**Product brief: two-port sorter for 300 mm wafers**

**Who and why**
- Chip plants must split, merge and reorder lots between two front-opening pods, in filtered air and without handling by people.
- Volume: 60 machines a year.

**Performance**
- At least 250 wafers an hour, each one aligned to its notch and its mark read.
- Wafers touched only on the back, and never by metal.
- Filtered air falls past the wafers at 0.25 to 0.5 m/s; pressure inside stays above the room's.

**Size and mass**
- At most 2.2 m wide, 1.45 m deep and 2.4 m high, service doors shut, everything fitted and the operator's screen in any position.
- At most 700 kg with two empty pods.

**Must fit**
- Pods and ports to SEMI E15.1, E47.1, E57 and E62. Both ports face the aisle, 505 mm apart, seat 900 mm above the floor.
- Pod: 9 kg full, 25 slots at 10 mm pitch, lowest wafer 44 mm over the seat. It moves 70 mm to dock; its door face is then 166 mm from the wafer axis.
- Pod door: two keys 258 mm apart, turned 90° with at least 1.7 N m each.
- Wafer: 300 x 0.775 mm.
- Supplies: 230 V single phase, 16 A; dry air at 0.5 to 0.6 MPa; vacuum at -80 kPa.
- Room: clean, 20 to 25 °C.

**Safety**
- After an emergency stop no wafer, pod or pod door may fall.
- A docking pod must back off from a finger caught at the port.

**Operation and service**
- Screen and keyboard beside the ports, usable from the front or the left.
- Either port can be exchanged whole on site with a hoist. The air filter can be changed without moving the machine.

**Maker**
- A machine builder with its own assembly hall, and regular suppliers of castings, mouldings, sheet metal, machining, ceramics, weldments, electronics and automation parts.

The designer's answer:

**What the pods dictate**

I start at the docked pod, because its standard fixes most heights. The wafers lie from z 944 to 1184. Between two of them there is 10 - 0.775 = 9.2 mm of air, and whatever carries a wafer must pass through that. I put the robot's axis 400 mm behind the front face. The docked wafer's centre is then 559 mm away.

250 wafers an hour leaves 14.4 s for each. With one blade, a wafer needs four hand-overs: out of the pod, onto the aligner, off it, into the new slot. I budget 6.4 s for the eight arm strokes, 1.2 s for short lifts, 1.2 s for turns, 1.6 s for travel between ports, 2 s for aligning and reading, and 1.2 s for vacuum checks. That makes about 13.6 s. With only 0.8 s to spare I start with one blade; the stroke times must be calculated from the drives' torque before release, and if they don't hold, a second blade is needed.

**One robot for two ports**

A simple arm moves its blade along a line through its own axis. Standing midway between the ports, it would have each pod 252.5 mm to one side and would enter the slots at 24°. A separately driven wrist would cure that, but it puts another motor or belt line into the arm, close to the wafers. I put the extra axis on the floor instead: a track with 520 mm of travel, 15 more than the port pitch.

The track has two size 20 rails and a 16 x 16 ball screw. At 3000 rpm that gives 800 mm/s. The lift has 300 mm of travel on a screw of 10 mm lead. Its wafer plane runs from z 935 to 1235, which covers all slots and the aligner at z 1006.

The arm has two links of 181 mm, with belts of 2:1 and 1:2 that keep the blade straight. It carries the wafer's centre from 119 to 640 mm, 81 more than the pod needs. Drawn in, the wafer sweeps a radius of 119 + 150 = 269 mm. That leaves 59 mm to the rear skin and 24 mm to the arm behind a port door drawn inward.

The blade is alumina, 3 mm thick. Aluminium is easier to make, but it would put metal on the wafer and bend about five times as far under the same load. Three vacuum pads of 10 mm hold 3 x 78.5 mm² x 0.08 MPa = 19 N. At a friction of 0.2 that holds a 127 g wafer up to 30 m/s². Fired ceramic can't be given closed channels by a cutter, so they are machined from below before firing and shut with a Kovar foil, which expands as the ceramic does. Underside and pads are ground afterwards.

The wrist bearings are only 11 mm apart between centres, while the wafer's far edge is 450 mm out. Any play there grows 41 times. I therefore use a preloaded angular contact pair, with inner and outer spacers lapped to one length.

The aligner stands at the left end. Its PEEK chuck is 60 mm across, so the blade's 80 mm fork passes with 10 mm each side and the wafer's edge stays free for the sensor. From the right port the chuck is 720 mm away, so the robot must first travel at least 80 mm toward it.

**Opening the pod**

A port door hinged at its foot would be simple. Lying open it would reach about 314 mm into the cabinet near z 913, where the forearm passes at z 882 to 927 to serve the lowest slot. So the door draws back 40 mm and goes down 360. The wafer mapper on its top edge scans the slots on the way and ends at z 880, 64 mm under the lowest wafer.

The door's lift and pull sit on the room side of the port plate, under a hood. A 12 mm tongue and the door's lines pass the plate through a 16 mm slot, and air leaks outward there.

One 25 mm cylinder turns both keys through a slotted bar. On the rod side, 412 mm² at 0.5 MPa and 85 % efficiency gives 175 N. The cranks stand at 45° at the ends of the stroke, so the lever is 25 mm: 175 x 25 / 2 = 2.2 N m a key. Friction in the slots and bushes leaves about 1.8.

A hook with a 12° wedge draws the pod down. Its toe bears under the dock plate, which keeps the uplift off the piston rod. The wedge holds without air as long as friction on its two faces is above about 0.11 each.

A full pod, undocked, puts 90 N x 229 mm = 21 N m on the shelf. Two gussets share it, and the pod loads their upper M6 screws by only some 70 N each.

**Frame, skin and air**

A bolted profile frame would need setting at every joint. I weld steel tube, mostly 50 x 50 x 3, and machine what matters afterwards: three solid 40 x 40 bearers under the track are milled to one plane, and the port pads are drilled and tapped in the finished frame. The walls are 2 mm sheet folded into trays, 25 mm off the frame. The upper front is screwed from inside into welded bosses.

A ceiling unit blows 980 m³/h through an opening of 1135 x 535 mm, which is 0.45 m/s. Spread over the whole cabinet it falls to about 0.3. The air leaves through a slotted floor, and a display shows the pressure. Robot, track and aligner drives lie below the wafer, under covers except for the track's closed motor. An ionizer bar removes charge.

**Making sixty a year**

Sixty machines mean 120 ports, too few to pay for moulds or dies. Port plates are routed from 15 mm 6061 plate on both sides, so their pockets have round corners. Motor brackets, arm links and the lift's deck are milled from 6061; arm shafts are turned from 303 stainless and gun-drilled for the vacuum. Sheet covers are cut by laser, then folded or rolled where they aren't flat. Only the lower door is punched, for its field of 4 mm holes. The latch keys are 17-4PH, as the standard leaves them a 5 mm stem.

I buy rails, screws, servo motors, strain wave reducers, cylinders, sensors, switchgear and the filter unit.

**Putting it together**

The frame is welded, machined and coated, then takes floor and track. The robot's body comes in through a port opening, and its arm is fitted inside. Front skin, aligner, electrical bays and filter unit follow.

Each port is built and tried on a stand. It hangs from two eye bolts and is lowered onto levelling screws, while a stud on its back drops behind a bar and stops it tipping. Slots allow ±2 mm of height before it is bolted. The utility panel at the rear and most of the wiring between modules follow; doors, guards, the other panels, castor and console come last.

**Check against the brief**

- 250 wafers an hour: to be tested; the budget gives about 265.
- Back contact only, no metal: met, with alumina and PEEK.
- Air speed and overpressure: 0.3 to 0.45 m/s by calculation; both to be tested.
- Size: met. 2.08 m wide (limit 2.2) at the worst point of the console's swing, 1.28 m deep (1.45) from guards to main switch, 2.13 m high (2.4) to the signal tower.
- 700 kg: not shown yet. My first figure is 560 kg; adding up the modules gives nearer 630. The parts list must be summed with two empty pods before release. To be weighed.
- Pod and port interfaces: met in the pins, pitch (505 mm), height (900), stroke (70) and key positions (258 apart). The standards' other sizes and tolerances have still to be compared with the drawings.
- Key torque: about 1.8 N m against 1.7, to be tested at 0.5 MPa. This margin is thin: the friction must be calculated first, and if too little is left, the cylinder needs a larger bore.
- Supplies: mains current, air and vacuum flow to be tested. The branches add up to 7.4 + 0.8 + 2.4 = 10.6 A of the 16 A; the connected 3.5 kW would be 15.2 A only at a power factor of 1.
- Room at 20 to 25 °C: a fan of 120 m³/h blows the drives' 160 W out of their bay, about 4 K of warming at free flow; bay temperatures to be tested.
- Nothing falls after a stop: to be tested. The robot's lift and both door lifts have spring brakes, the port cylinders lie level, the wedge keeps the pod, and a bistable valve keeps vacuum on the pod door. The valves for blade and chuck are fed past the safety relay, so a stop needn't cut the wafer's vacuum.
- Finger at the port: to be tested. A film round the opening trips at 5 N and sends the dock back, and the dock itself stops 25 mm short of the plate.
- Screen and keyboard: met; the console swings 90° from front to left.
- Port exchange: to be tested with a hoist; the lifting threads are free once the header strip is off.
- Filter change: to be tested. The unit comes out through the upper right door, after its lead and far cleats are freed behind the left upper panel and the door switch's cable is moved aside. It is 1175 mm long and needs that much free aisle; I must ask the buyer whether the site has it.

Some weak spots stay open. The front has side guards but no light curtain, so the film must do its work. Its single circuit ends at the port board, not at the safety relay; a risk assessment must settle whether it needs a second channel or the front a light curtain. The lower service door clears the castor's jack screw by only 7 mm, so the screw's height must be checked before the door is opened. At its lowest, the blade is just 8.7 mm under the first wafer, so port height must be set with care.

design.py (build123d, millimetres) builds the pieces and their assembly, and ends with product, the parts list, where each made piece names the folder of its shop programs. Its other words: bodies: what moves as one, the first standing still; joins: how the copies of a body hold; joints: a tree, each at 0 in the pose drawn; stops: copies that meet at the end of a range; loops: pins that close a linkage; couples: gears, screws, belts and cables; order: each copy with the way it comes from, and how far; show: about six seconds of the product at work; yearly: how many are made in a year; spec: the ratings, loads, sizes and flows of such a product; drives: what moves each axis; tools: tool points with their payload; harnesses: wires and cables with their ends, holds and runs, cut to length. Part 1 of 10:

FILE: design.py
"""Two-port sorter for 300 mm wafers: cabinet, two load ports, a robot on a track, an aligner and a console."""

import functools
import math
from contextlib import contextmanager
from typing import NamedTuple

from build123d import *


UP, DOWN, RIGHT, LEFT, BACK, FRONT = (0, 0, 1), (0, 0, -1), (1, 0, 0), (-1, 0, 0), (0, 1, 0), (0, -1, 0)
LOW, HIGH = (Align.CENTER, Align.CENTER, Align.MIN), (Align.CENTER, Align.CENTER, Align.MAX)
CUT, HERE, BOTH = Mode.SUBTRACT, Location(), (-1, 1)
CAP, BUTTON, FLUSH, GRUB, HEX = "ISO4762", "ISO7380", "ISO10642", "ISO4026", "ISO4017"


class Screws(NamedTuple):
    """A pattern of like screws. Each seat lies under a head, z out of the work; grip is the length before the thread."""
    kind: str
    d: int
    length: int
    grip: float
    seats: list
    sunk: float


def at(x, y, z, way=UP, along=None):
    """A place whose z axis points this way, and whose x axis along that one."""
    return Location(Plane((x, y, z), x_dir=along or (UP if abs(way[2]) < 0.5 else RIGHT), z_dir=way))


def grid(xs, ys, zs):
    xs, ys, zs = (v if hasattr(v, "__iter__") else (v,) for v in (xs, ys, zs))
    return [(x, y, z) for x in xs for y in ys for z in zs]


def polar(r, angle, z=0):
    return r * math.cos(math.radians(angle)), r * math.sin(math.radians(angle)), z


def circle(d, count, z, start=0):
    return [polar(d / 2, start + 360 * k / count, z) for k in range(count)]


def span(size, middle=0):
    return middle - size / 2, middle + size / 2


def row(pitch, count, middle=0):
    return [middle + pitch * (k - (count - 1) / 2) for k in range(count)]


def screws(kind, d, length, grip, way, points, sunk=0):
    return Screws(kind, d, length, grip, [at(*p, way) for p in points], sunk)


def radial(kind, d, length, grip, r, z, angles, sunk=0):
    return Screws(kind, d, length, grip, [at(*polar(r, a, z), polar(1, a)) for a in angles], sunk)


def sideways(kind, d, length, width, spots):
    """Screws through both sides of a cover of this width, at each (y, z)."""
    return Screws(kind, d, length, COVER_T, [at(side * width / 2, y, z, (side, 0, 0)) for side in BOTH for y, z in spots], 0)


def placed(pattern, *places):
    return pattern._replace(seats=[place * seat for place in places for seat in pattern.seats])


def belt_centres(teeth_1, teeth_2, belt_teeth, centres=0, idler=0):
    """The distance at which a belt lies taut on two pulleys; with an idler it is given."""
    free = BELT_PITCH * (belt_teeth - (teeth_1 + teeth_2) / 2) / 4
    return centres if idler else free + math.sqrt(free ** 2 - (BELT_PITCH * (teeth_1 - teeth_2) / math.pi) ** 2 / 8)


# ---- Materials and finishes
STEEL, SHEET, GALVANISED = "mild steel S235", "steel DC01", "galvanised steel DX51D"
ALU, ALU_SHEET, STAINLESS, FREE_STAINLESS = "aluminium 6061-T6", "aluminium 5052-H32", "stainless steel 304", "stainless steel 303"
WHITE, SILVER, BLACK = "#e9eaeb paint", "#d5d7d9 paint", "#2a2b2d paint"
ANODISED, BRIGHT, SMOKED = "#d9dbdd aluminium", "stainless steel", "#b9bcc0 plastic"

# ---- Sizes of standard parts
THREAD_PITCH = {3: 0.5, 4: 0.7, 5: 0.8, 6: 1, 8: 1.25, 10: 1.5, 12: 1.75, 16: 2, 20: 2.5}
CLEARANCE = {3: 3.4, 4: 4.5, 5: 5.5, 6: 6.6, 8: 9}
HEADS = {  # diameter, height, hexagon
    CAP: {3: (5.5, 3, 2.5), 4: (7, 4, 3), 5: (8.5, 5, 4), 6: (10, 6, 5), 8: (13, 8, 6)},
    BUTTON: {3: (5.7, 1.65, 2), 4: (7.6, 2.2, 2.5), 5: (9.5, 2.75, 3), 6: (10.5, 3.3, 4), 8: (14, 4.4, 5)},
    FLUSH: {3: (6.72, 1.86, 2), 4: (8.96, 2.48, 2.5), 5: (11.2, 3.1, 3)},
    GRUB: {3: (3, 0, 1.5), 4: (4, 0, 2), 5: (5, 0, 2.5)},
    HEX: {5: (8, 3.5, 8)},
}
SCREW_NAMES = {CAP: "Cap screw", BUTTON: "Button screw", FLUSH: "Countersunk screw", GRUB: "Set screw", HEX: "Hexagon screw"}


class Guide(NamedTuple):
    """A profile rail and its carriage."""
    width: float
    height: float
    screw: int
    sink: float
    top: float
    block: tuple  # length, length of the steel part, width
    holes: tuple


class Servo(NamedTuple):
    square: float
    bolts: float
    screw: int
    flange: float
    spigot: tuple
    shaft: tuple
    length: float
    holes: int = 4


class Reducer(NamedTuple):
    """A hollow strain wave unit; z is counted from the flange's seat."""
    flange: tuple  # diameter, thickness, bolt circle, screws
    body: tuple  # diameter, depth
    output: tuple  # diameter, z, bolt circle, screws, thread
    drive: tuple  # diameter, z, bolt circle
    shaft: tuple  # diameter, bore
    recess: float  # centres what is screwed to the output


class AirCylinder(NamedTuple):
    length: float
    width: float
    thick: float
    rod: float
    thread: int
    screw: int
    ports: int = 1  # the side that they are on
    stud: float = 8  # the length of the rod's thread


class ShaftKey(NamedTuple):
    """A square parallel key DIN 6885 A on the +x side of its shaft."""
    shaft: float
    width: float
    length: float
    in_shaft: float
    in_hub: float
    z: float


GUIDE_15 = Guide(15, 15, 4, 5.3, 28, (61.4, 39.4, 34), (26, 26))
GUIDE_20 = Guide(20, 17.5, 5, 8.5, 30, (77.5, 50.5, 44), (36, 32))
RAIL_PITCH, SHORT_RAIL, LONG_RAIL, TRACK_RAIL = 60, 160, 460, 790
BUFFER_D, BUFFER_H = 14, 20
BUFFER_STUD = screws(CAP, 5, 8, 0, UP, [(0, 0, 0)])
BUMPER_D, BUMPER_L, STOP_L, STOP_WALL = 30, 30, 50, 16  # the servo axes' stops: origin under the buffer's face, x toward the slide
STOP_SCREWS = screws(CAP, 8, 30, 17, UP, grid((-BUMPER_L - 27, -BUMPER_L - 42), 0, 17))
SERVO_100 = Servo(40, 46, 4, 5, (30, 2.5), (8, 25), 82, 2)
SERVO_400 = Servo(60, 70, 5, 7.5, (50, 3), (14, 30), 100)
SERVO_BRAKED = SERVO_400._replace(length=136)
REDUCER_14 = Reducer((74, 7, 64, 6), (54, 26), (45, 19, 34, 6, 3), (27, -32.5, 20.5), (18, 14), 24)
REDUCER_20 = Reducer((95, 8, 84, 6), (74, 25.5), (62, 19, 46, 6, 4), (34, -31.5, 27.5), (26, 21), 32)
REDUCTION = 50
CLAMP_CYLINDER, LATCH_CYLINDER, PULL_CYLINDER = AirCylinder(46, 32, 20, 6, 4, 4), AirCylinder(96, 48, 24, 10, 8, 4, stud=16), AirCylinder(76, 40, 26, 8, 6, 5, -1)
ROD_OUT = 8
# Ball screws of 16 with BK12 and BF12 supports: z runs along the screw from its shoulder, the supports' feet look to -y.
SCREW_D, SCREW_AXIS, NUT_D, NUT_BOLTS = 16, 25, 28, 38
FIXED_SCREWS = screws(CAP, 6, 45, 35, BACK, grid(span(46), 10, span(13, -14.5)))
FREE_SCREWS = screws(CAP, 6, 45, 35, BACK, grid(span(46), 10, 4))
NUT_SCREWS = screws(CAP, 5, 20, 10, DOWN, [polar(NUT_BOLTS / 2, a, -10) for a in range(45, 360, 90)])
COUPLING_AT = Pos(0, 0, -78)
FREE_BEARING_W, CIRCLIP_T, CIRCLIP_GROOVE = 8, 1, (9.6, 1.1)  # 6000, and DIN 471 for a shaft of 10
NEMA_17, NEMA_17_HOLES, NEMA_23, NEMA_23_HOLES = 42.3, 31, 56.4, 47.14
BELT_PITCH, BELT_WIDTH, PULLEY_WIDTH, PULLEY_RIM = 3, 9, 10, 1  # HTD 3M
BELT_LAND, BELT_BACK, BELT_TOOTH = 0.38, 0.8, [(-0.95, 0), (-0.45, 1.1), (0.45, 1.1), (0.95, 0)]
IDLER_D, IDLER_W, IDLER_HUB, IDLER_DROP, IDLER_THROW = 24, 12, 15, 16, 3.5  # eccentric idlers: the belt runs so far under their seat
IDLER_SCREW = screws(CAP, 5, 35, 27, DOWN, [(-IDLER_THROW, 0, -27)], 12)
BEARING_BORE, BEARING_D, BEARING_W, BEARING_SHOULDER, QUILL_D = 15, 24, 5, 21, 34  # 6802, and the spigot of its housing
PRESS, BEARING_SEAT = 0.02, BEARING_D - 0.01  # a seat is so much smaller than its dowel; the bearings' seats are M7
PILOT_D, PILOT_H, SPIGOT_H, SLIP = 6, 7, 3, 0.03  # a pilot centres a link or the chuck on its shaft, a spigot one flange in the next
HOSE_D, FITTING_D, FITTING_AXIS, FITTING_REACH, FITTING_STUD, VACUUM_BORE, BORE_STOP = 4, 9, 8.5, 16, 4, 3.3, 3  # push-in fittings M5
UNION_H, UNION_EAR, UNION_MOUTH, UNION_STOP = 15, 10, at(-FITTING_REACH, 0, -10, LEFT), -11  # rotary unions M5, from the foot of their shaft
UNION_SCREW = screws(FLUSH, 3, 8, 2, DOWN, [(UNION_EAR, 0, -UNION_H - 2)])
MOUNT_H, MOUNT_HOLE, MOUNT_FOOT, CLIP_D, CLIP_T, LUG_THICK = 5, 4.8, 6, 12, 1.2, 0.8  # tie mounts, cable clamps, ring terminals
TIE_HOLE, TIE_HOLES_APART = 4.5, 12
GUIDE_PIN_D, GUIDE_THREAD = 6, screws(CAP, 5, 8, 0, UP, [(0, 0, 0)])  # shoulder screws
CLIP_SCREW = screws(BUTTON, 4, 10, 2 * CLIP_T, UP, [(0, 14, 2 * CLIP_T)])
HOSE_BORES, PLUG_STANDS = {4: 2.5, 6: 4, 8: 5}, {"ferrule": 5, "spring": 2, "Micro-Fit": 8, "JST": 3, "M12": 40, "M23": 64, "RJ45": 22, "USB-C": 20}
CORE_COLOURS = "brown blue black white grey violet orange pink red green yellow turquoise white-black white-red white-blue white-green".split()
SENSOR_XS, SENSOR_W = (-22, 6), 12
SENSOR_SCREW = screws(CAP, 3, 16, 9, UP, [(-12, -SENSOR_W / 2, 9)], 3)

# ---- Cabinet: origin on the floor, under the middle of the front face
WIDTH, DEPTH, SKIRT, EAVES, ROOF = 1300, 730, 60, 1965, 2000
SEAM, GAP, SKIN, STAND_OFF, SIDE_FOLD = 1484, 2, 2, 25, 19
PORT_PITCH, PORTS_MIDDLE = 505, 27.5  # load port standard
PORT_XS = span(PORT_PITCH, PORTS_MIDDLE)
PLATE_W, PLATE_T, PLATE_ZS = 472, 15, (228, 1386)
PORTS_SPAN = span(PORT_PITCH + PLATE_W, PORTS_MIDDLE)
# Each wall has axes of its own: x to the right as seen from outside, y up, z out of the skin.
FRONT_WALL, REAR_WALL = at(0, 0, 0, FRONT, RIGHT), at(0, DEPTH, 0, BACK, LEFT)
RIGHT_WALL, LEFT_WALL = at(WIDTH / 2, 0, 0, RIGHT, BACK), at(-WIDTH / 2, 0, 0, LEFT, FRONT)

TUBE, TUBE_WALL, SKID, FOOT_PLATE = 50, 3, 45, 15  # frame sections
FRAME_X, MIDDLE_Y = WIDTH / 2 - STAND_OFF, DEPTH / 2
POST_X, POST_YS = FRAME_X - TUBE / 2, span(DEPTH - 2 * STAND_OFF - TUBE, MIDDLE_Y)
INNER_XS, INNER_YS = span(2 * POST_X - TUBE), (POST_YS[0] + TUBE / 2, POST_YS[1] - TUBE / 2)
BASE_Z, WAIST_Z, HEADER_Z, TOP_Z = SKIRT + TUBE / 2, 775, 1485, EAVES - TUBE / 2  # middles of the rails
FLOOR_Z, SILL_TOP, DECK_Z, DECK_T = SKIRT + TUBE, 210, HEADER_Z + TUBE / 2, 3
MULLION_DEEP, MULLION_XS, PAD_W, PAD_XS = 40, (-490, PORTS_MIDDLE, 525), 80, row(PORT_PITCH, 3, PORTS_MIDDLE)
BEARER, BEARER_PITCH, BAY_BEARER_XS = 40, 332.5, (-460, 525)
BEARER_XS = row(BEARER_PITCH, 3, PORTS_MIDDLE)
SKID_Z, FRONT_SKID_XS, SIDE_SKID_YS = SKIRT - SKID / 2, (-257, 528), (180, 690)
FOOT_D, FOOT_H, FOOT_THREAD, VENT_D = 80, 36, 16, 3.5

LEFT_PILLAR_XS, RIGHT_PILLAR_XS = (-WIDTH / 2, PORTS_SPAN[0] - 5), (PORTS_SPAN[1] + GAP, WIDTH / 2)
LOWER_ZS, UPPER_ZS, HEADER_ZS = (SKIRT, SEAM - GAP / 2), (SEAM + GAP / 2, EAVES), (PLATE_ZS[1] + GAP, SEAM - GAP / 2)
UNDER_WAIST, OVER_WAIST = (SKIRT, WAIST_Z - GAP / 2), (WAIST_Z + GAP / 2, SEAM - GAP / 2)
SIDE_YS = (STAND_OFF + GAP, DEPTH)
LEFT_US, REAR_US, UTILITY_U = (-DEPTH, -SIDE_YS[0]), (SIDE_FOLD + GAP - WIDTH / 2, FRAME_X - GAP), 380  # left and rear panels
BOSS_D, BOSS_OFF, RETURN, RETURN_SCREW = 14, 13, 20, 13.5


def from_inside(points):
    """Screws that pass a frame tube into tapped bosses on a panel's back."""
    return screws(CAP, 5, 60, TUBE, DOWN, [(u, v, -STAND_OFF - TUBE) for u, v, *_ in points])


def from_outside(points, over=0):
    """Screws that pass a panel and its spacers into the frame."""
    return screws(BUTTON, 5, 30, STAND_OFF + over, UP, [(u, v, over) for u, v, *_ in points])


def in_returns(us, vs, deep=STAND_OFF):
    """Screws through the return flanges at a panel's bottom and top, reached by holes in its face."""
    return screws(BUTTON, 5, 8, SKIN, UP, grid(us, (vs[0] + RETURN_SCREW, vs[1] - RETURN_SCREW), SKIN - deep), deep - SKIN)


UPPER_PANEL_SCREWS = from_inside(grid(row(500, 3), (HEADER_Z + BOSS_OFF, TOP_Z), 0))
HEADER_SCREWS = from_inside(grid(span(750, PORTS_MIDDLE), HEADER_Z - BOSS_OFF, 0))
PILLAR_SCREWS = [from_inside(grid(side * POST_X, 560, 0)) for side in BOTH]
PILLAR_FOOT_X, PILLAR_FOOT_ZS, COVER_PLATE_T = 586, (104, 234), 1.5
PILLAR_FOOT_SCREWS = [from_outside(grid(-PILLAR_FOOT_X, PILLAR_FOOT_ZS, 0), COVER_PLATE_T), from_outside(grid(PILLAR_FOOT_X, PILLAR_FOOT_ZS, 0))]
LOW_PLATE, SOCKET_PLATE = (span(88, -PILLAR_FOOT_X), (93, 243)), ((-644, -472), (657, 750))
SOCKET_PLATE_SCREWS = screws(BUTTON, 4, 8, COVER_PLATE_T, UP, grid([x for apart in (154, 86) for x in span(apart, sum(SOCKET_PLATE[0]) / 2)], 735, COVER_PLATE_T))
FRONT_CAP_AT, FRONT_CAP_D, FRONT_CAP_HOLE = Pos(-603, 449), 52, 36
REST_X, REST_ZS, REST_DEEP = 215, (130, 202), 20  # blocks that the ports are levelled on
REST_SCREWS = screws(BUTTON, 8, 20, 14, UP, grid(0, span(46, sum(REST_ZS) / 2), 14 - STAND_OFF), 8)
REST_PLACES = [Pos(x + side * REST_X, 0) for x in PORT_XS for side in BOTH]
KICK_SCREWS = screws(BUTTON, 6, 10, SKIN, UP, grid([p.position.X for p in (REST_PLACES[0], REST_PLACES[-1])], 70, SKIN - STAND_OFF))
LEVEL_SEAT, LEVEL_RANGE = PLATE_ZS[0] - HEADS[HEX][5][1], 4  # a spanner turns the head under the port's plate, whose fixing holes are slots
LEVEL_SCREW = screws(HEX, 5, 30, LEVEL_SEAT - REST_ZS[1], BACK, [(-10, LEVEL_SEAT, -9)])
LEFT_UPPER_SCREWS, LEFT_MIDDLE_SCREWS, LEFT_LOWER_SCREWS = (in_returns((-580, -160), zs) for zs in (UPPER_ZS, OVER_WAIST, UNDER_WAIST))
REAR_UPPER_SCREWS, REAR_MIDDLE_SCREWS = (in_returns(span(800), zs) for zs in (UPPER_ZS, OVER_WAIST))
REAR_LOWER_SCREWS, UTILITY_SCREWS = in_returns((-440, 200), UNDER_WAIST), in_returns((420, 550), UNDER_WAIST)
CORNER_SCREWS = from_outside(grid(POST_YS[1] + 12, (100, 230), 0))
ROOF_AT = Pos(0, MIDDLE_Y, ROOF)
ROOF_SCREWS = in_returns(span(800), span(DEPTH - 2 * STAND_OFF), ROOF - EAVES)
FLOOR_T = 1.5
FLOOR_AT = Pos(0, MIDDLE_Y, FLOOR_Z)
FLOOR_SCREWS = screws(BUTTON, 5, 8, FLOOR_T, UP, grid(BEARER_XS[::2], span(500), FLOOR_T))

# Service doors, in the right wall's axes
PIVOT_U, PIVOT_W, DOOR_SWING, DOOR_LIFT = 38, -9, 100, {"lower door": 20, "upper door": 15}
HINGE_ZS = {"lower door": (250, 715, 1420), "upper door": (1570, 1870)}  # concealed
HINGE_H, HINGE_PIN_D, LUG_T = 30, 6, 5
HINGE_SCREWS = screws(CAP, 5, 16, 11, UP, grid(24, span(14, -HINGE_H / 2), 11 - STAND_OFF - PIVOT_W), 10)
# A stay turns on a tube of the frame, and its pin runs in a rail across the door; in the cabinet's axes
STAY_Y, STAY_L, STAY_W, STAY_T, STAY_PLAY = 250, 400, 14, 5, 0.5
STAY_PLACES = {"lower door": at(POST_X, STAY_Y, WAIST_Z + TUBE / 2), "upper door": at(POST_X, STAY_Y, TOP_Z - TUBE / 2, DOWN)}
STAY_RAIL_XS, STAY_RAIL_YS = (WIDTH / 2 - SKIN - 20, WIDTH / 2 - SKIN), (170, 670)
STAY_PIN_X = sum(STAY_RAIL_XS) / 2
WINDOW, WINDOW_LAP, PANE_T = ((213, 541), (947, 1411)), 15, 5
VENT, VENT_HOLE, VENT_PITCH = ((236, 575), (320, 726)), 4, 9
STOP_AT, CAP_PLACES, CAP_D, CAP_HOLE, STOP_SUNK, STOP_HOLE = Pos(123, 1365), [Pos(123, 1072), Pos(123, 780)], 86, 76, 40, 22.3
NOTCH = (580, 270)  # the lower door swings over the outrigger and its jack screw
HANDLE_PITCH = 96
HANDLE_PLACES = {"lower door": Pos(615, 1086), "upper door": Pos(666, 1847)}
HANDLE_SCREWS = screws(BUTTON, 4, 10, SKIN, DOWN, grid(0, span(HANDLE_PITCH), -SKIN))
LOCK_PLACES = {"lower door": [Pos(640, 1365), Pos(640, 667)], "upper door": [Pos(686, 1732) * Rot(0, 0, -90)]}
LOCK_D, LOCK_FLATS, LOCK_GRIP, CAM_LENGTH, CAM_T, CAM_RAMP = 19, 16, 16.2, 35, 3, 2
KEEPER_SCREWS = screws(CAP, 4, 12, 8, UP, grid((42, 52), 0, 8 - STAND_OFF), 5)
SWITCH_PLACES = {"lower door": Pos(680, 1240), "upper door": Pos(680, 1590)}
SWITCH_SCREWS = screws(CAP, 4, 12, 8, UP, grid(0, span(60), 8 - STAND_OFF), 5)
COMB_AT, COMB_SIZE, COMB_HOLES = Pos(584, 544), (12, 178, 30), row(23, 7)
COMB_SCREWS = screws(BUTTON, 4, 10, SKIN, DOWN, grid(0, span(160), -SKIN))
JAMB_W, JAMB_H, JAMB_RADIUS, JAMB_US, FOAM, FOAM_SQUEEZED = 6, 20, 15, (72.5, 701.5), 4.5, 3  # jambs and seals
JAMB_ZS = (-STAND_OFF, JAMB_H - STAND_OFF)
JAMBS = {"lower door": [(JAMB_US[0], 100), (NOTCH[0] - 15, 100), (NOTCH[0] - 15, NOTCH[1] + 15), (JAMB_US[1], NOTCH[1] + 15), (JAMB_US[1], 1470), (JAMB_US[0], 1470)],
         "upper door": [(JAMB_US[0], 1506), (JAMB_US[1], 1506), (JAMB_US[1], 1930), (JAMB_US[0], 1930)]}
EARTH_ZS, EARTH_DROP, EARTH_U = {"lower door": 1100, "upper door": 1870}, 110, 110
DOOR_SADDLE_AT = at(118, 1265, -SKIN, DOWN, BACK)  # it holds the emergency button's cable
FRAME_EARTH_AT, PANEL_EARTH_AT = at(INNER_XS[0], POST_YS[1], 650, RIGHT), at(-560, DEPTH - SKIN, 708, FRONT, RIGHT)  # earth studs in the cabinet's axes, x along the wire
COVER_EARTHS = at(-POST_X, INNER_YS[0], 195, BACK, DOWN), at(SKIN - WIDTH / 2, 230, 190, RIGHT, FRONT)  # on the frame, and on the panel over the switchgear

# Guards: x toward the tool, y up on the right one and down on the left, z out of the side that looks away from the ports
GUARD_XS, GUARD_T, GUARD_L, GUARD_ZS = (-549, 606), 35, 520, (772, 1462)
GUARD_H, GUARD_WINDOW = GUARD_ZS[1] - GUARD_ZS[0], ((-391, -110), span(528))
REVEAL = [(GUARD_WINDOW[0][i] + BOTH[i] * SKIN, GUARD_WINDOW[1][k] + BOTH[k] * SKIN) for i, k in ((0, 0), (1, 0), (1, 1), (0, 1))]
REVEAL_RADIUS, REVEAL_ZS = 5, (SKIN - GUARD_T, -SKIN - PANE_T)
GUARD_PLACES = [at(x, 0, sum(GUARD_ZS) / 2, way, BACK) for x, way in zip(GUARD_XS, (LEFT, RIGHT))]
GUARD_BAR_T, GUARD_BAR_W, GUARD_PAD = 12, 27, (25, 640)  # a bar in the pan's rear fold, and a pad on the frame
GUARD_SCREWS = screws(CAP, 8, 30, 2 * SKIN + GUARD_BAR_T, LEFT, grid(-SKIN - GUARD_BAR_T, row(305, 3), -GUARD_T / 2))
LID_SCREWS = screws(BUTTON, 4, 10, SKIN, DOWN, grid((-360, -59), span(GUARD_H - 26), -GUARD_T))

# Signal tower and pressure display
TOWER_AT, TOWER_OUT, TOWER_D = Pos(595, 1724), 50, 58
TOWER_ZS = (36, 107, 119, 240, 289, 340, 403)  # over the bracket's middle: socket, pole, cone, body, red, green, amber
TOWER_SCREWS = screws(CAP, 4, 12, 8, UP, grid(span(36), span(38), 8), 4)
GAUGE_AT = Pos(-56, 1557)
GAUGE_SCREWS = screws(BUTTON, 4, 10, SKIN, DOWN, grid(0, span(44), -SKIN))

# Floor brackets and outrigger: origin on the floor, under the frame's side
ANCHOR_PLACES = [Pos(FRAME_X, 375), Pos(-FRAME_X, 375) * Rot(0, 0, 180)]
ANCHOR_L, ANCHOR_W, ANCHOR_H, ANCHOR_T, ANCHOR_RIBS = 360, 60, 57, 6, span(152)
ANCHOR_SCREWS = screws(BUTTON, 8, 20, ANCHOR_T, RIGHT, grid(ANCHOR_T, row(125, 3), SKID_Z))
OUTRIGGER_AT, OUTRIGGER_W, OUTRIGGER_XS, OUTRIGGER_ZS, OUTRIGGER_RIB_T = Pos(FRAME_X, 632), 94, (30, 45, 182), (16, 175, 195), 10
OUTRIGGER_SCREWS = screws(CAP, 8, 45, 36, RIGHT, grid(36, row(22, 4), SKID_Z), 9)
JACK_X, JACK_TOP, CASTOR_PLATE_ZS, WHEEL_D, WHEEL_TRAIL, WHEEL_DROP = 126, 263, (110, 130), 76, 14, 59
JACK_D, JACK_HEX_L = 20, 18
CASTOR_SCREWS = screws(BUTTON, 6, 10, 3, DOWN, grid(span(66), span(66), -3))

# Fan filter unit, ionizer and lamp
FILTER_AT, FILTER_L, FILTER_W, FILTER_H, FILTER_TOP, FILTER_RIM = Pos(0, MIDDLE_Y, DECK_Z + DECK_T), 1175, 575, 70, 300, 20
UNIT_ON = Pos(0, 0, FOAM_SQUEEZED)  # the unit lies on its gasket
FAN_D, FAN_INLET, FAN_SEAT = 355, 266, FILTER_H + 34
FAN_SCREWS = screws(CAP, 5, 12, 4, DOWN, circle(58, 4, FAN_SEAT - 4, 45))
CLEAT_PLACES = [Rot(0, 0, turn) * Pos(FILTER_L / 2, y) for turn in (0, 180) for y in span(400)]
CLEAT_LEG, CLEAT_T = 30, 3
CLEAT_DOWN, CLEAT_SIDE = screws(CAP, 5, 12, CLEAT_T + DECK_T, UP, [(18, 0, CLEAT_T)]), screws(CAP, 5, 12, CLEAT_T, RIGHT, [(CLEAT_T, 0, 20)])
IONIZER_AT, LAMP_AT = Pos(0, 210, HEADER_Z - TUBE / 2), Pos(0, 580, HEADER_Z - TUBE / 2)
BAR_SCREWS = screws(BUTTON, 5, 8, 2, DOWN, grid(span(2 * POST_X), 0, -2))

# ---- Load port: origin on the floor, under the middle of the plate's face
SEAT_Z, DOCK_STROKE, DOOR_FACE, DOOR_RISE = 900, 70, 166, 166.5  # load port standard
POD_KG = 9  # with 25 wafers
POD_PINS, POD_PIN_D, POD_PIN_H = [(-115, 80, 0), (115, 80, 0), (0, -120, 0)], 12, 13  # load port standard
DOOR_W, DOOR_H, KEY_XS, REGISTER_PINS = 365, 307, span(258), [(70, 0, 105), (-70, 0, -105)]  # port door standard
KEY_STEM, KEY_HEAD, KEY_HEAD_ZS = 5, (13, 4), (-10, -6)  # port door standard
PORT_SCREWS = screws(BUTTON, 8, 20, 10.5, FRONT, grid(span(454), 4.5, (369, 664, 1276)), 4.5)
# With the header strip off, a hoist lowers the port by two eye bolts onto its rests; a stud's head drops behind a bar and keeps it upright
EYE_BOLT_THREADS = screws(CAP, 8, 16, 0, UP, grid(span(340), PLATE_T / 2, PLATE_ZS[1]))
PORT_STUD, STUD_RELIEF, STUD_NECK, STUD_HEAD = screws(CAP, 6, 8, 0, BACK, [(0, PLATE_T, 1373)]), (4.6, 2), (14, 11), (34, 6)
PORT_BAR_YS, PORT_BAR_ZS, PORT_LIFT = (STAND_OFF - 8, STAND_OFF), (1348, 1363), 10
RECESS, RECESS_DEEP, DOOR_PLAY = (span(410), (893, 1243)), 8, 3.5
PINCH_LEAD = (-60, PLATE_T, 1233)
DOOR_AT = Pos(0, RECESS_DEEP - 1, SEAT_Z + DOOR_RISE)
DOCK_AT = Pos(0, RECESS_DEEP - 1 - DOOR_FACE - DOCK_STROKE, SEAT_Z)
LENS_Z, LENS_D, LENS_SHANK = 1315.5, 19, 15
LENSES = [("Green", -115), ("Green", -85), *zip(("Yellow", "Orange", "Red", "Ruby", "Cyan", "Blue"), row(30, 6, 30))]
BADGE_AT, BADGE_SIZE = at(-196, 0, 1320, FRONT, RIGHT), (56, 58, 3)
BOARD_T, BOARD_LIFT = 1.6, 6  # boards
LAMP_BOARD_AT, LAMP_BOARD_SIZE = at(-5, PLATE_T + BOARD_LIFT, LENS_Z, BACK, LEFT), (280, 40)
PORT_BOARD_AT, PORT_BOARD_SIZE = at(-126, -BOARD_LIFT, 445, FRONT, RIGHT), (104, 190)
LAMP_BOARD_STUDS = screws(BUTTON, 3, 12, BOARD_T + BOARD_LIFT, UP, grid(span(268), 0, BOARD_T))
PORT_BOARD_STUDS = screws(BUTTON, 3, 12, BOARD_T + BOARD_LIFT, UP, grid(span(92), span(140), BOARD_T))
VALVES_AT, VALVE_SCREWS = at(-100, 0, 660, FRONT, RIGHT), screws(CAP, 4, 30, 18, UP, grid(0, span(70), 18))
VALVE_YS, VALVE_XS, VALVE_TOP, VALVE_INLETS = dict(zip(("vacuum", "latch", "pull", "clamp"), row(12, 4))), span(12), 48, grid(span(24), -15, 0)
INLET_DEEP, INLET_REACH, HOSE_GROOVE_Z = 9.5, 18, 495  # the inlets' elbows lie within the plate
PORT_SOCKET_AT, CABLE_SLOT = at(-154, PLATE_T, 290, BACK), (span(30, -150), span(14, 575))
EYE_SIZE, EYE_HOLES = (31, 20, 10.8), span(25.4)
BEAM_PLACES = [at(0, PLATE_T, 882, BACK, LEFT), at(0, PLATE_T, 1266, BACK, RIGHT)]  # they see a wafer that stands out
BEAM_T, BEAM_L = 4.5, 35  # the pod's door, 20 thick, passes 7.5 behind the lower one
BEAM_SCREWS = screws(BUTTON, 3, 8, BEAM_T - 2, UP, grid(EYE_HOLES, 4, BEAM_T - 2), 2)

COVER_W, COVER_T, SHELF_DEEP, SHELF_ZS = 366, 1.5, 450, (772, 876)
HOOD_DEEP, HOOD_ZS, HOOD_RADIUS = 285, (80, 770), 20
HOOD_TAB, HOOD_TABS = 8, grid(span(COVER_W - COVER_T), 0, 260)  # two tabs hold the hood's foot in the plate, two screws into the gussets its head
HOOD_SCREWS = sideways(BUTTON, 4, 8, COVER_W, [(-22, 752)])
HATCH_AT, HATCH_SIZE = at(30, -HOOD_DEEP, 606, FRONT, RIGHT), (222, 62)
HATCH_SCREWS = screws(BUTTON, 3, 8, SKIN, UP, grid(span(186), span(48), SKIN))
GRIP_AT, GRIP_RIM, GRIP_HOLE = at(0, -HOOD_DEEP, 234.5, FRONT, RIGHT), (90, 60), (76, 45)
READER_XS, KEYPAD_AT, KEYPAD_SIZE = (-181, -102), at(-12.5, -SHELF_DEEP, 825, FRONT, RIGHT), (101, 36)

# Stage under the dock
STAGE_T, GUSSET_T, GUSSET_SIZE = 10, 12, (260, 172)
GUSSET_XS = span(COVER_W - 2 * COVER_T - GUSSET_T)
STAGE_TOP = SHELF_ZS[0] + STAGE_T
GUSSET_SCREWS = screws(CAP, 6, 20, 8.5, BACK, grid(0, 8.5, (-152, -30)), 6.5)
STAGE_SCREWS = screws(CAP, 6, 20, STAGE_T, UP, grid(0, (-235, -40), STAGE_T))
GUSSET_PLACES = [Pos(x, 0, SHELF_ZS[0]) for x in GUSSET_XS]
SHELF_POST_PLACES = [Pos(side * (COVER_W / 2 - COVER_T), -369, STAGE_TOP) * Rot(0, 0, 90 - side * 90) for side in BOTH]
SHELF_REAR_SCREWS = sideways(BUTTON, 4, 8, COVER_W, [(-60, STAGE_TOP - STAGE_T / 2)])
SHELF_POST_SCREW = screws(CAP, 5, 12, 4.5, DOWN, [(-8, 0, -4.5)], 5.5)
SHELF_SCREWS = screws(BUTTON, 4, 8, COVER_T, RIGHT, grid(COVER_T, 0, (16, 71)))
READER_SCREWS = screws(CAP, 4, 12, 5.5, DOWN, grid(span(50, sum(READER_XS) / 2), 20 - SHELF_DEEP, STAGE_TOP - 5.5), 4.5)
STAGE_DROP, DOCK_RAIL_XS, SADDLE_L, SADDLE_T = STAGE_TOP - SEAT_Z, span(140), 80, 12  # from here on in the dock's axes
SADDLE_Z = STAGE_DROP + GUIDE_15.top
DOCK_CARRIAGE_PLACES = [at(x, 0, STAGE_DROP, UP, BACK) for x in DOCK_RAIL_XS]
BLOCK_SCREWS = screws(CAP, 4, 12, 7.5, UP, grid(span(GUIDE_15.holes[0]), span(GUIDE_15.holes[1]), GUIDE_15.top + 7.5), 4.5)
DOCK_MOTOR_Y, DOCK_LEAD, DOCK_SCREW_L = -71, 8, 200
DOCK_MOTOR_AT = at(0, DOCK_MOTOR_Y, STAGE_DROP + 24, BACK, LEFT)
DOCK_NUT_AT = DOCK_MOTOR_AT * Pos(0, 0, SADDLE_L / 2 - DOCK_MOTOR_Y)
DOCK_NUT_SCREWS = screws(CAP, 3, 10, 3.5, UP, circle(16, 2, 3.5, 45))
DOCK_BRACKET_SCREWS = screws(CAP, 4, 12, 5.5, DOWN, grid(span(48), DOCK_MOTOR_Y + 4, STAGE_DROP - 5.5), 4.5)
DOCK_PLATE, DOCK_TOP = (span(246), (-145, 129), (-18, -3)), (span(340), (-147, 134), (-3, 0))  # docked, they leave 25 for a finger
RISER_XS, RISER_W = span(78), 18
RISER_SCREWS = screws(CAP, 6, 80, 68.5, UP, grid(RISER_XS, span(56), -9.5), 6.5)
DOCK_TOP_SCREWS = screws(FLUSH, 3, 12, 3, UP, grid(span(200), 115, 0))
FENCE_YS, FENCE_W, FENCE_H, CORNER_GUIDES, SIDE_POSTS = (-147, -133), 110, 26, grid(span(200), -116, 0), grid(span(260), -66, 0)
FENCE_SCREWS = screws(CAP, 4, 30, 23, UP, grid(span(88), -140, 20), 6)
CORNER_GUIDE_SCREWS = screws(CAP, 4, 30, 23, UP, grid(span(16), -3, 20), 6)
POD_EYE_AT = at(0, FENCE_YS[1], 4, FRONT, RIGHT)
POD_EYE_SCREWS = screws(BUTTON, 3, 8, 3.2, UP, grid(EYE_HOLES, 3, 14))
HOOK_Y, HOOK_W, HOOK_T, HOOK_L, HOOK_STROKE = -20, 12, 6, 17, 10
HOOK_WEDGE, HOOK_SPARE, HOOK_TOE, LEDGE_Y, LEDGE_Z = 12, 2, 40, HOOK_Y + 21, 9  # its wedge meets the pod's ledge with stroke to spare
HOOK_SLOT = (HOOK_Y - 0.02, HOOK_Y + HOOK_T + HOOK_STROKE + HOOK_SPARE)
CLAMP_AT = at(0, HOOK_Y - ROD_OUT, DOCK_PLATE[2][0], DOWN, BACK)
EYE_GROOVE, GROOVE_W, GROOVE_Z = [(0, FENCE_YS[1] - EYE_SIZE[2] / 2), (-23, -64), (-23, -30)], 8.5, -13  # the pod sensor's wires
SEAT_SPOTS, SEAT_FORK, SEAT_D, SEAT_NOSE, SEAT_FACE = [(-88, 86), (88, 86), (-23, -112)], (-23, 50), 12, 8, 3.5  # a sensor by each pin, 1.5 under the seated pod
SEAT_PLACES = [at(x, y, 0, UP, (SEAT_FORK[0] - x, SEAT_FORK[1] - y, 0)) for x, y in SEAT_SPOTS]
ANTENNA_AT, ANTENNA_SIZE, ANTENNA_NOSE = Pos(42, -113, GROOVE_Z), (64, 32), (44, 14)  # under the tag at the rear of the pod's base
ANTENNA_GROOVE = [(12, -106), (-16, -86)]
DOCK_SENSOR_PLACES = [DOCK_AT * DOCK_CARRIAGE_PLACES[0] * Pos(x, -GUIDE_15.block[2] / 2 - 1) for x in span(DOCK_STROKE + 34, DOCK_STROKE / 2)]
STAGE_SLOT = (span(20, -130), (-275, -205))

# Inside the port door, from the middle of its face
DOOR_WALL, DOOR_RIM, DOOR_T, LATCH_STROKE, BAR_YS, BAR_Z, BAR_GUIDE_XS = 10, 8, 34.5, 50, (24.1, 29.9), 30, (-60, 80)
BAR_H, BAR_LUG_XS, LATCH_Z, LATCH_FORCE = 28, (40, 66), -12, 175  # N: 85% of what the rod's side gives at 0.5 MPa
CRANK_R, CRANK_PIN_D, KEY_TORQUE = LATCH_STROKE / math.sqrt(2), 5, 1700  # N mm a key at the least: port door standard
KEY_PLACES = [at(x, 0, 0, BACK, RIGHT) for x in KEY_XS]
CRANK_TURN, CRANK_ZS = Rot(0, 0, -135), (11.1, 23.1)
CROSS_PIN_D, CROSS_PIN_L = 3, 16
CROSS_PIN_AT = at(0, -CROSS_PIN_L / 2, sum(CRANK_ZS) / 2, BACK)
CUP_PLACES, CUP_D, CUP_SUNK, CUP_PROUD, CUP_BOSS = [at(x, 0, z, FRONT) for x, z in ((-57, 85), (57, -85))], 38, 5, 1.8, 15
DOOR_PAD, DOOR_CHANNEL = (84, -89), (24, 18.5)  # the arm's pad: width and top; the hoses' channel in it: width and floor
LATCH_AT = at(BAR_LUG_XS[0] - ROD_OUT, DOOR_WALL, LATCH_Z, BACK, RIGHT)
DOOR_COVER_SCREWS = screws(BUTTON, 3, 8, COVER_T, BACK, grid(span(DOOR_W - DOOR_RIM), DOOR_T + COVER_T, span(240)))
MAPPER_AT, MAPPER_SCREWS = Pos(0, 27.5, DOOR_H / 2), screws(CAP, 3, 16, 11, UP, grid(span(56), 0, 11), 9)

# Door lift and pull, from the middle of the lift's carriage plate on the port plate's face
DOOR_DROP, DOOR_PULL, LIFT_Z, DOOR_LEAD, DOOR_SCREW_L = 360, 40, 700, 10, 440
LIFT_AT, DOOR_CARRIAGE_AT, SLED_YS = Pos(0, 0, LIFT_Z), at(65, 0, 0, FRONT, UP), (-GUIDE_15.top - 12, -GUIDE_15.top)
DOOR_SCREW_X, DOOR_NUT_Z = 121, 383
DOOR_NUT_AT = at(DOOR_SCREW_X, -SCREW_AXIS, -10, UP, LEFT)
DOOR_SCREW_AT = LIFT_AT * DOOR_NUT_AT * Pos(0, 0, -DOOR_NUT_Z)
DOOR_MOTOR_AT = DOOR_SCREW_AT * Pos(0, 0, -87)
DOOR_MOTOR_SCREWS = screws(CAP, 4, 12, 5, DOWN, grid(span(NEMA_23_HOLES), span(NEMA_23_HOLES), -5))
DOOR_BRACKET_SCREWS = screws(CAP, 5, 20, 8, DOWN, grid(span(30), -33, 0))
EAR_SCREWS = screws(CAP, 5, 20, 12, FRONT, grid(89.5, SLED_YS[0] - 12, (-3, 13)))
TONGUE_T, TONGUE_H, TONGUE_YS, HOSE_ROOM = 12, 50, (-215, DOOR_AT.position.Y + DOOR_T), 22
DOOR_ARM_T, DOOR_ARM_W, DOOR_ARM_TOP, DOOR_ARM_GRIP = 25, 72, -95, 8
PULL_CARRIAGE_AT = at(TONGUE_T / 2 + GUIDE_15.top, -152, 0, LEFT, BACK)
PULL_ROD_AT = at(-TONGUE_T / 2, SLED_YS[0] - ROD_OUT, 0, LEFT, BACK)
PULL_BODY_AT = PULL_ROD_AT * Pos(-DOOR_PULL, 0, 0)
PULL_BRACKET_SCREWS = screws(CAP, 5, 20, 6.5, BACK, grid(40, SLED_YS[0] + 6.5, span(60)), 5.5)
TONGUE_SCREWS = screws(CAP, 5, 20, DOOR_ARM_GRIP, BACK, grid(0, TONGUE_YS[1] + DOOR_ARM_GRIP, row(17, 3)), DOOR_ARM_T - DOOR_ARM_GRIP)
DOOR_ARM_SCREWS = screws(CAP, 5, 20, DOOR_ARM_GRIP, BACK, grid(span(44), DOOR_T + DOOR_ARM_GRIP, (-140, -108)), DOOR_ARM_T - DOOR_ARM_GRIP)
LIFT_SENSOR_PLACES = [at(TONGUE_T / 2 + 1.5, 0, z, FRONT, UP) for z in span(DOOR_DROP + TONGUE_H - 10, LIFT_Z - DOOR_DROP / 2)]

# What holds a port's wires and hoses, each in the axes of the piece that it is on, x along the bundle
PLATE_TIES = {"lift top": at(30, 0, 600, FRONT), "lift foot": at(-30, 0, 255, FRONT, LEFT),
              **{f"back {k}": at(-196, PLATE_T, z, BACK) for k, z in enumerate((660, 850, 1254), 1)}}
STAGE_TIES = {"stage front": at(-80, -375, STAGE_TOP, UP, LEFT), "stage": at(-130, -310, STAGE_TOP, UP, BACK)}
DOCK_LOOP_TIE = at(-130, -175, STAGE_TOP, UP, BACK)
GUSSET_TIE, SADDLE_TIE = at(GUSSET_T / 2, -120, -98, RIGHT, (0, *polar(1, -33)[:2])), at(0, 25, SADDLE_Z + SADDLE_T, UP, BACK)
TONGUE_TIE, ARM_TIE, DOOR_TIE = at(0, -105, TONGUE_H / 2, UP, BACK), at(0, TONGUE_YS[1], 105, FRONT), at(-104, DOOR_WALL, -30, BACK)
PLATE_CLIP, TONGUE_CLIP = at(-56, 0, 510, FRONT, DOWN), at(-TONGUE_T / 2, TONGUE_YS[0] + 7, -10, LEFT)
# The sockets of the port board, what hangs on each, and its nets from pin 1 on
COIL_ENDS = ("A1", "A2", "B1", "B2")
VALVE_COILS = [f"{valve.upper()}_{side}" for valve in VALVE_YS for side in "AB"]
PORT_WIRING = {
    "J1": {"socket": ["VIN", "GND", "LINK_A", "LINK_B", "VLOGIC"]},  # VIN feeds motors, brake and valves, and comes through the safety relay
    "J2": {"dock motor": [f"DOCK_{end}" for end in COIL_ENDS]},
    "J3": {"door motor": [f"DOOR_{end}" for end in COIL_ENDS], "brake": ["+24V", "BRAKE"]},
    "J4": {"valves": ["AUX24", "GND", "CUPS_HOLD", "VALVE24", *VALVE_COILS]},
    "J5": {"foot sensor": ["AUX24", "GND", "DOOR_DOWN"], "top sensor": ["AUX24", "GND", "DOOR_UP"]},
    "J6": {"out sensor": ["AUX24", "GND", "DOCK_OUT"], "in sensor": ["AUX24", "GND", "DOCK_IN"], "key": ["AUX24", "KEY_LAMP", "KEY"], "reader": ["AUX24", "GND", "TAG_TX", "TAG_RX"]},
    "J7": {"pod sensor": ["AUX24", "GND", "POD"], "clamp reeds": ["AUX24", "CLAMP_OFF", "CLAMP_ON"]},
    "J8": {"mapper": ["AUX24", "GND", "MAP"], "latch reeds": ["AUX24", "LATCH_OFF", "LATCH_ON"], "pull reeds": ["AUX24", "PULL_OFF", "PULL_ON"]},
    "J9": {"lamps": ["+5V", "GND", "LAMP_DATA", "LAMP_CLOCK", "LAMP_LOAD"], "sender": ["AUX24", "GND"], "receiver": ["AUX24", "GND", "BEAM"], "pinch": ["AUX24", "PINCH"]},
    "J11": {f"seat {k}": ["AUX24", "GND", f"SEAT_{k}"] for k in (1, 2, 3)},
}

WAFER_D, WAFER_T, SLOT_PITCH, SLOTS, FIRST_SLOT, GROOVE_APEX = 300, 0.775, 10, 25, 44, 14.5  # FOUP standard
POD_NECK, POD_NECK_Z = 104, 309

# ---- Track, from the middle of the bed's top
BED_XS, BED_W, BED_T, ROBOT_Y = span(828), 250, 16, 400
TRACK_AT = Pos(PORTS_MIDDLE, ROBOT_Y, FLOOR_Z + BED_T)
BED_SCREWS = screws(CAP, 6, 20, 9, UP, grid([x - PORTS_MIDDLE for x in BEARER_XS], span(226), -7), 7)
TRACK_TRAVEL, TRACK_LEAD, TRACK_SCREW_L, TRACK_SEATS = 520, 16, 660, span(140)
TRACK_RAIL_PLACES = [Pos(0, y) for y in span(180)]
TRACK_SCREW_AT, TRACK_NUT_Z = at(TRACK_SCREW_L / 2, 0, SCREW_AXIS, LEFT, FRONT), TRACK_SCREW_L / 2 - 15
TRACK_MOTOR_AT = TRACK_SCREW_AT * Pos(0, 0, -96)
TRACK_BRACKET_SCREWS = screws(CAP, 6, 25, 12, RIGHT, grid(BED_XS[1] + 12, span(80), -7))
TABLE_L, TABLE_ZS, TABLE_FLOOR, NUT_BLOCK_L = 270, (50, 80), 65, 30
TRACK_STOP_PLACES = [at(side * (TRACK_TRAVEL + NUT_BLOCK_L) / 2, 48, 0, UP, (-side, 0, 0)) for side in BOTH]
TRACK_COVER_AT, TRACK_COVER_W = Pos(0, 0, TABLE_ZS[1] - 2.5), 220  # it runs through the table, under the robot
TRACK_COVER_SCREWS = [screws(BUTTON, 4, 8, COVER_T, UP, grid(BED_XS[1] + 6, span(40), TRACK_COVER_AT.position.Z)),
                      screws(BUTTON, 4, 8, COVER_T, LEFT, grid(BED_XS[0] - COVER_T, span(140), -7))]
TABLE_SCREWS = screws(CAP, 5, 35, 29.5, UP, grid([x + dx for x in TRACK_SEATS for dx in span(GUIDE_20.holes[0])], span(GUIDE_20.holes[1]), GUIDE_20.top + 29.5), 5.5)
TRACK_NUT_BLOCK_SCREWS = screws(CAP, 8, 30, 6.5, UP, grid(0, span(96), TABLE_ZS[0] + 6.5), 8.5)
LOOP_Y, LOOP_H, SADDLE_SLOT = 585, 160, (21, 9)  # the robot's cables roll in a flat U behind the bed
LOOP_FOOT_AT = Pos(BEARER_XS[1], LOOP_Y, FLOOR_Z + FLOOR_T)
SADDLE_SCREWS = screws(CAP, 4, 20, 15, UP, grid(0, span(34), 15))
LOOP_FOOT_SCREWS = placed(SADDLE_SCREWS._replace(grip=SADDLE_SCREWS.grip + FLOOR_T), LOOP_FOOT_AT)

# ---- Robot, from its axis on the track's table
ROBOT_AT, BASE_T, BODY_W, BODY_YS, SPINE_Y, BODY_ZS = TRACK_AT * Pos(0, 0, TABLE_ZS[1]), 15, 220, (-95, 130), 110, (600, 610)
ROBOT_SCREWS = screws(CAP, 6, 25, BASE_T, UP, grid(span(248), span(248), BASE_T))
SPINE_SCREWS = screws(CAP, 8, 30, 6.5, DOWN, grid(row(80, 3), SPINE_Y + 10, 8.5), 8.5)
BODY_TOP_SCREWS = screws(CAP, 5, 16, 4.5, UP, grid(span(160), SPINE_Y + 10, BODY_ZS[0] + 4.5), 5.5)
BODY_COVER_SCREWS = sideways(BUTTON, 4, 8, BODY_W + 2 * COVER_T, [(SPINE_Y + 10, 60), (SPINE_Y + 10, 560), (-40, BODY_ZS[0] + 5)])
SHELF_T, LOOP_HEAD_AT = 3, Pos(-45, LOOP_Y - ROBOT_Y, LOOP_FOOT_AT.position.Z + LOOP_H - ROBOT_AT.position.Z)
LOOP_SHELF_SCREWS = screws(CAP, 5, 12, SHELF_T, BACK, grid(span(22), BODY_YS[1] + SHELF_T - LOOP_HEAD_AT.position.Y, -28))
POWER_SOCKET_AT, SIGNAL_SOCKET_AT = at(43, BODY_YS[1], 420, BACK), at(43, BODY_YS[1], 360, BACK)
VACUUM_PORTS, SPINE_TIE = [at(50, y, 310, way, DOWN) for y, way in ((BODY_YS[1], BACK), (SPINE_Y, FRONT))], at(44, SPINE_Y, 245, FRONT, DOWN)
ROBOT_FAN_AT, ROBOT_FAN_SIZE, ROBOT_FAN_D, ROBOT_FAN_HUB, ROBOT_FAN_LEAD = at(0, BODY_YS[1], 112, BACK, RIGHT), 60, 57, 28, (25, 25, 0)
SPINE_FOOT_TIE, BASE_TIES = at(36, SPINE_Y, 135, FRONT, DOWN), {"base rear": at(36, 60, BASE_T, UP, FRONT), "base front": at(-10, -55, BASE_T, UP, LEFT)}
ROBOT_FAN_SCREWS = screws(CAP, 4, 30, 21, UP, [(u, -u, 21) for u in span(50)], 4)
LIFT_RANGE, LIFT_LEAD, LIFT_SCREW_L, LIFT_SEATS, LIFT_RAIL_XS = (-80, 220), 10, 500, span(68), span(150)

LIFT_SCREW_AT = at(0, SPINE_Y - SCREW_AXIS, 75, UP, LEFT)
# Teeth of both pulleys and of the belt; with an idler, also the pulleys' distance and the idler's from the first
LIFT_BELT, TURN_BELT, ARM_BELT = (44, 44, 110), (48, 30, 97, 85, 54), (72, 36, 177, 181, 90)
LIFT_BELT_TURN, STAND_W, STAND_H, STAND_EAR, TAKE_UP = 45, 68, 37, (18, 8), 3
SCREW_KEY, MOTOR_KEY = ShaftKey(10, 3, 10, 1.8, 1.4, -42.5), ShaftKey(14, 5, 16, 3, 2.3, 20)
SCREW_CLIP_Z, SCREW_HUB, MOTOR_HUB = -49, (16, 8), (22, -9)  # the pulleys' hubs, across and to where: one reaches the screw's shoulder, one the shaft's end
LIFT_PULLEY_AT = LIFT_SCREW_AT * Pos(0, 0, -44)
LIFT_MOTOR_PULLEY_AT = LIFT_PULLEY_AT * Pos(*polar(belt_centres(*LIFT_BELT), LIFT_BELT_TURN))
STAND_AT = Pos(LIFT_MOTOR_PULLEY_AT.position.X, LIFT_MOTOR_PULLEY_AT.position.Y, BASE_T)
LIFT_MOTOR_ON = at(0, 0, STAND_H, DOWN, LEFT)
STAND_SCREWS = screws(CAP, 5, 16, STAND_EAR[1], UP, [(side * 25, -side * 43, STAND_EAR[1]) for side in BOTH])  # in slots, reached from above with the cover off
LIFT_DECK_AT, LIFT_DECK_T = Pos(0, 0, 200 - LIFT_RANGE[0]), 20  # from here on from the deck's underside
LIFT_STOP_PLACES = [at(x, SPINE_Y, LIFT_DECK_AT.position.Z + z, FRONT, way) for x, z, way in ((-38, LIFT_RANGE[0], UP), (-50, LIFT_RANGE[1] + LIFT_DECK_T, DOWN))]  # on the spine
LIFT_STOP_H = 46
LIFT_RAIL_PLACES = [at(x, SPINE_Y, -66, FRONT, UP) for x in LIFT_RAIL_XS]
LIFT_NUT_AT = at(0, SPINE_Y - SCREW_AXIS, 0, UP, LEFT)
CHEEK_SCREWS = screws(CAP, 6, 25, 13, UP, grid(0, (59, 75), 13), 7)
DECK_BACK = 84  # leaves the carriages' grease nipples free
TURN_SWING, TURN_REDUCER_AT, TURN_BELT_AT = 170, Pos(0, 0, LIFT_DECK_T), Pos(0, 0, -12) * Rot(0, 0, -45)
TURN_PINION_AT = TURN_BELT_AT * Pos(belt_centres(*TURN_BELT), 0)
TURN_MOTOR_AT, IDLER_RECESS = TURN_PINION_AT * at(0, 0, 18, DOWN, RIGHT), 26
MAST_D, MAST_BORE, MAST_FOOT_T, ARM_RISE = 110, 100, 16, 395
MAST_SEAT, MAST_SEAT_DEPTHS, MAST_PLAY = 101, (14, 38), 0.06  # bored in both ends of the tube
MAST_FOOT_Z = REDUCER_20.output[1]
MAST_FOOT_SCREWS = radial(FLUSH, 4, 12, (MAST_D - MAST_SEAT) / 2 - 0.4, MAST_D / 2 - 0.4, MAST_FOOT_Z + 10, range(30, 360, 120), 1)
DECK_NOTCH_X, SLEEVE_D, SLEEVE_BORE, SLEEVE_DROP = 78, 19, 16, 23
HANGER_XS, HANGER_Y, HANGER_SCREWS = (48, 76), -5, screws(BUTTON, 4, 10, SKIN, DOWN, grid((55, 69), 9, -SKIN))
HANGER_TIES = {name: at(x, HANGER_Y, z, BACK) for name, x, z in (("loop tie", 87, -95), ("deck tie", 87, -34), ("axis tie", 0, -34))}

# Arm, from the top of the mast's cap
ARM_AT = ROBOT_AT * LIFT_DECK_AT * TURN_REDUCER_AT * Pos(0, 0, ARM_RISE)
CAP_T, REACH_REDUCER_AT, REACH_MOTOR_AT = 22, Pos(0, 0, -45), Pos(0, 0, -104)
HOUSING_MOUTH, SHOULDER_SEAT = 76, REACH_REDUCER_AT.position.Z + REDUCER_14.output[1]
SHOULDER_FOOT = SHOULDER_SEAT - SPIGOT_H
# The vacuum passes from the cap into the shoulder's shaft between two O-rings
SHOULDER_D, GLAND_BORE, GLAND_ROOT, GLAND_Z, GLAND_GROOVE = 27, 27.2, 24.6, -8, 2
GLAND_SEAL_ZS, GLAND_PORT, GLAND_PLUG = span(10, GLAND_Z), Rot(0, 0, -30) * at(44.2, 0, -CAP_T, DOWN), Rot(0, 0, -30) * at(MAST_D / 2 - 0.5, 0, GLAND_Z, RIGHT)
SHOULDER_PLUG = at(0, 0, SHOULDER_FOOT, DOWN)  # it shuts the end that the shaft's bore is drilled from
GLAND_GROOVES = [*(span(GLAND_GROOVE, z) for z in GLAND_SEAL_ZS), span(3, GLAND_Z)]
MAST_HEAD_SCREWS = radial(FLUSH, 4, 12, (MAST_D - MAST_SEAT) / 2 - 0.4, MAST_D / 2 - 0.4, -CAP_T - 18, range(0, 360, 120), 1)
MAST_CAP_SCREWS = screws(CAP, 4, 30, CAP_T - 4.5, UP, circle(88, 3, -4.5, 60), 4.5)
HUB_SCREW = radial(GRUB, 4, 8, 0, 11.5, -39, [0], 3)
LINK, REACH, LINK_TURN, LINK_WALL, LINK_ROOF = belt_centres(*ARM_BELT), 100, 30, 6, 8
UPPER_ARM, FOREARM = (45, 33, (4, 48)), (30, 44, (52, 97))  # radius at the root, radius at the end, heights
UPPER_BELT_Z, FORE_BELT_Z, ELBOW_BEARING_ZS, WRIST_BEARING_ZS, POST_NECK, PULLEY_NECK = 24, 73, (35, 78), (81, 97), 30, 66
UPPER_BELT_AT, FORE_BELT_AT = Pos(0, 0, UPPER_BELT_Z), Pos(LINK, 0, FORE_BELT_Z) * Rot(0, 0, 180)
WRIST_NUT_T, WRIST_NUT_ROOM, WRIST_THREAD, WRIST_SET_Z = 3.5, 28, 5.5, FORE_BELT_Z + 1.5  # a nut M15 x 1 in the pulley clamps the bearings' inner rings
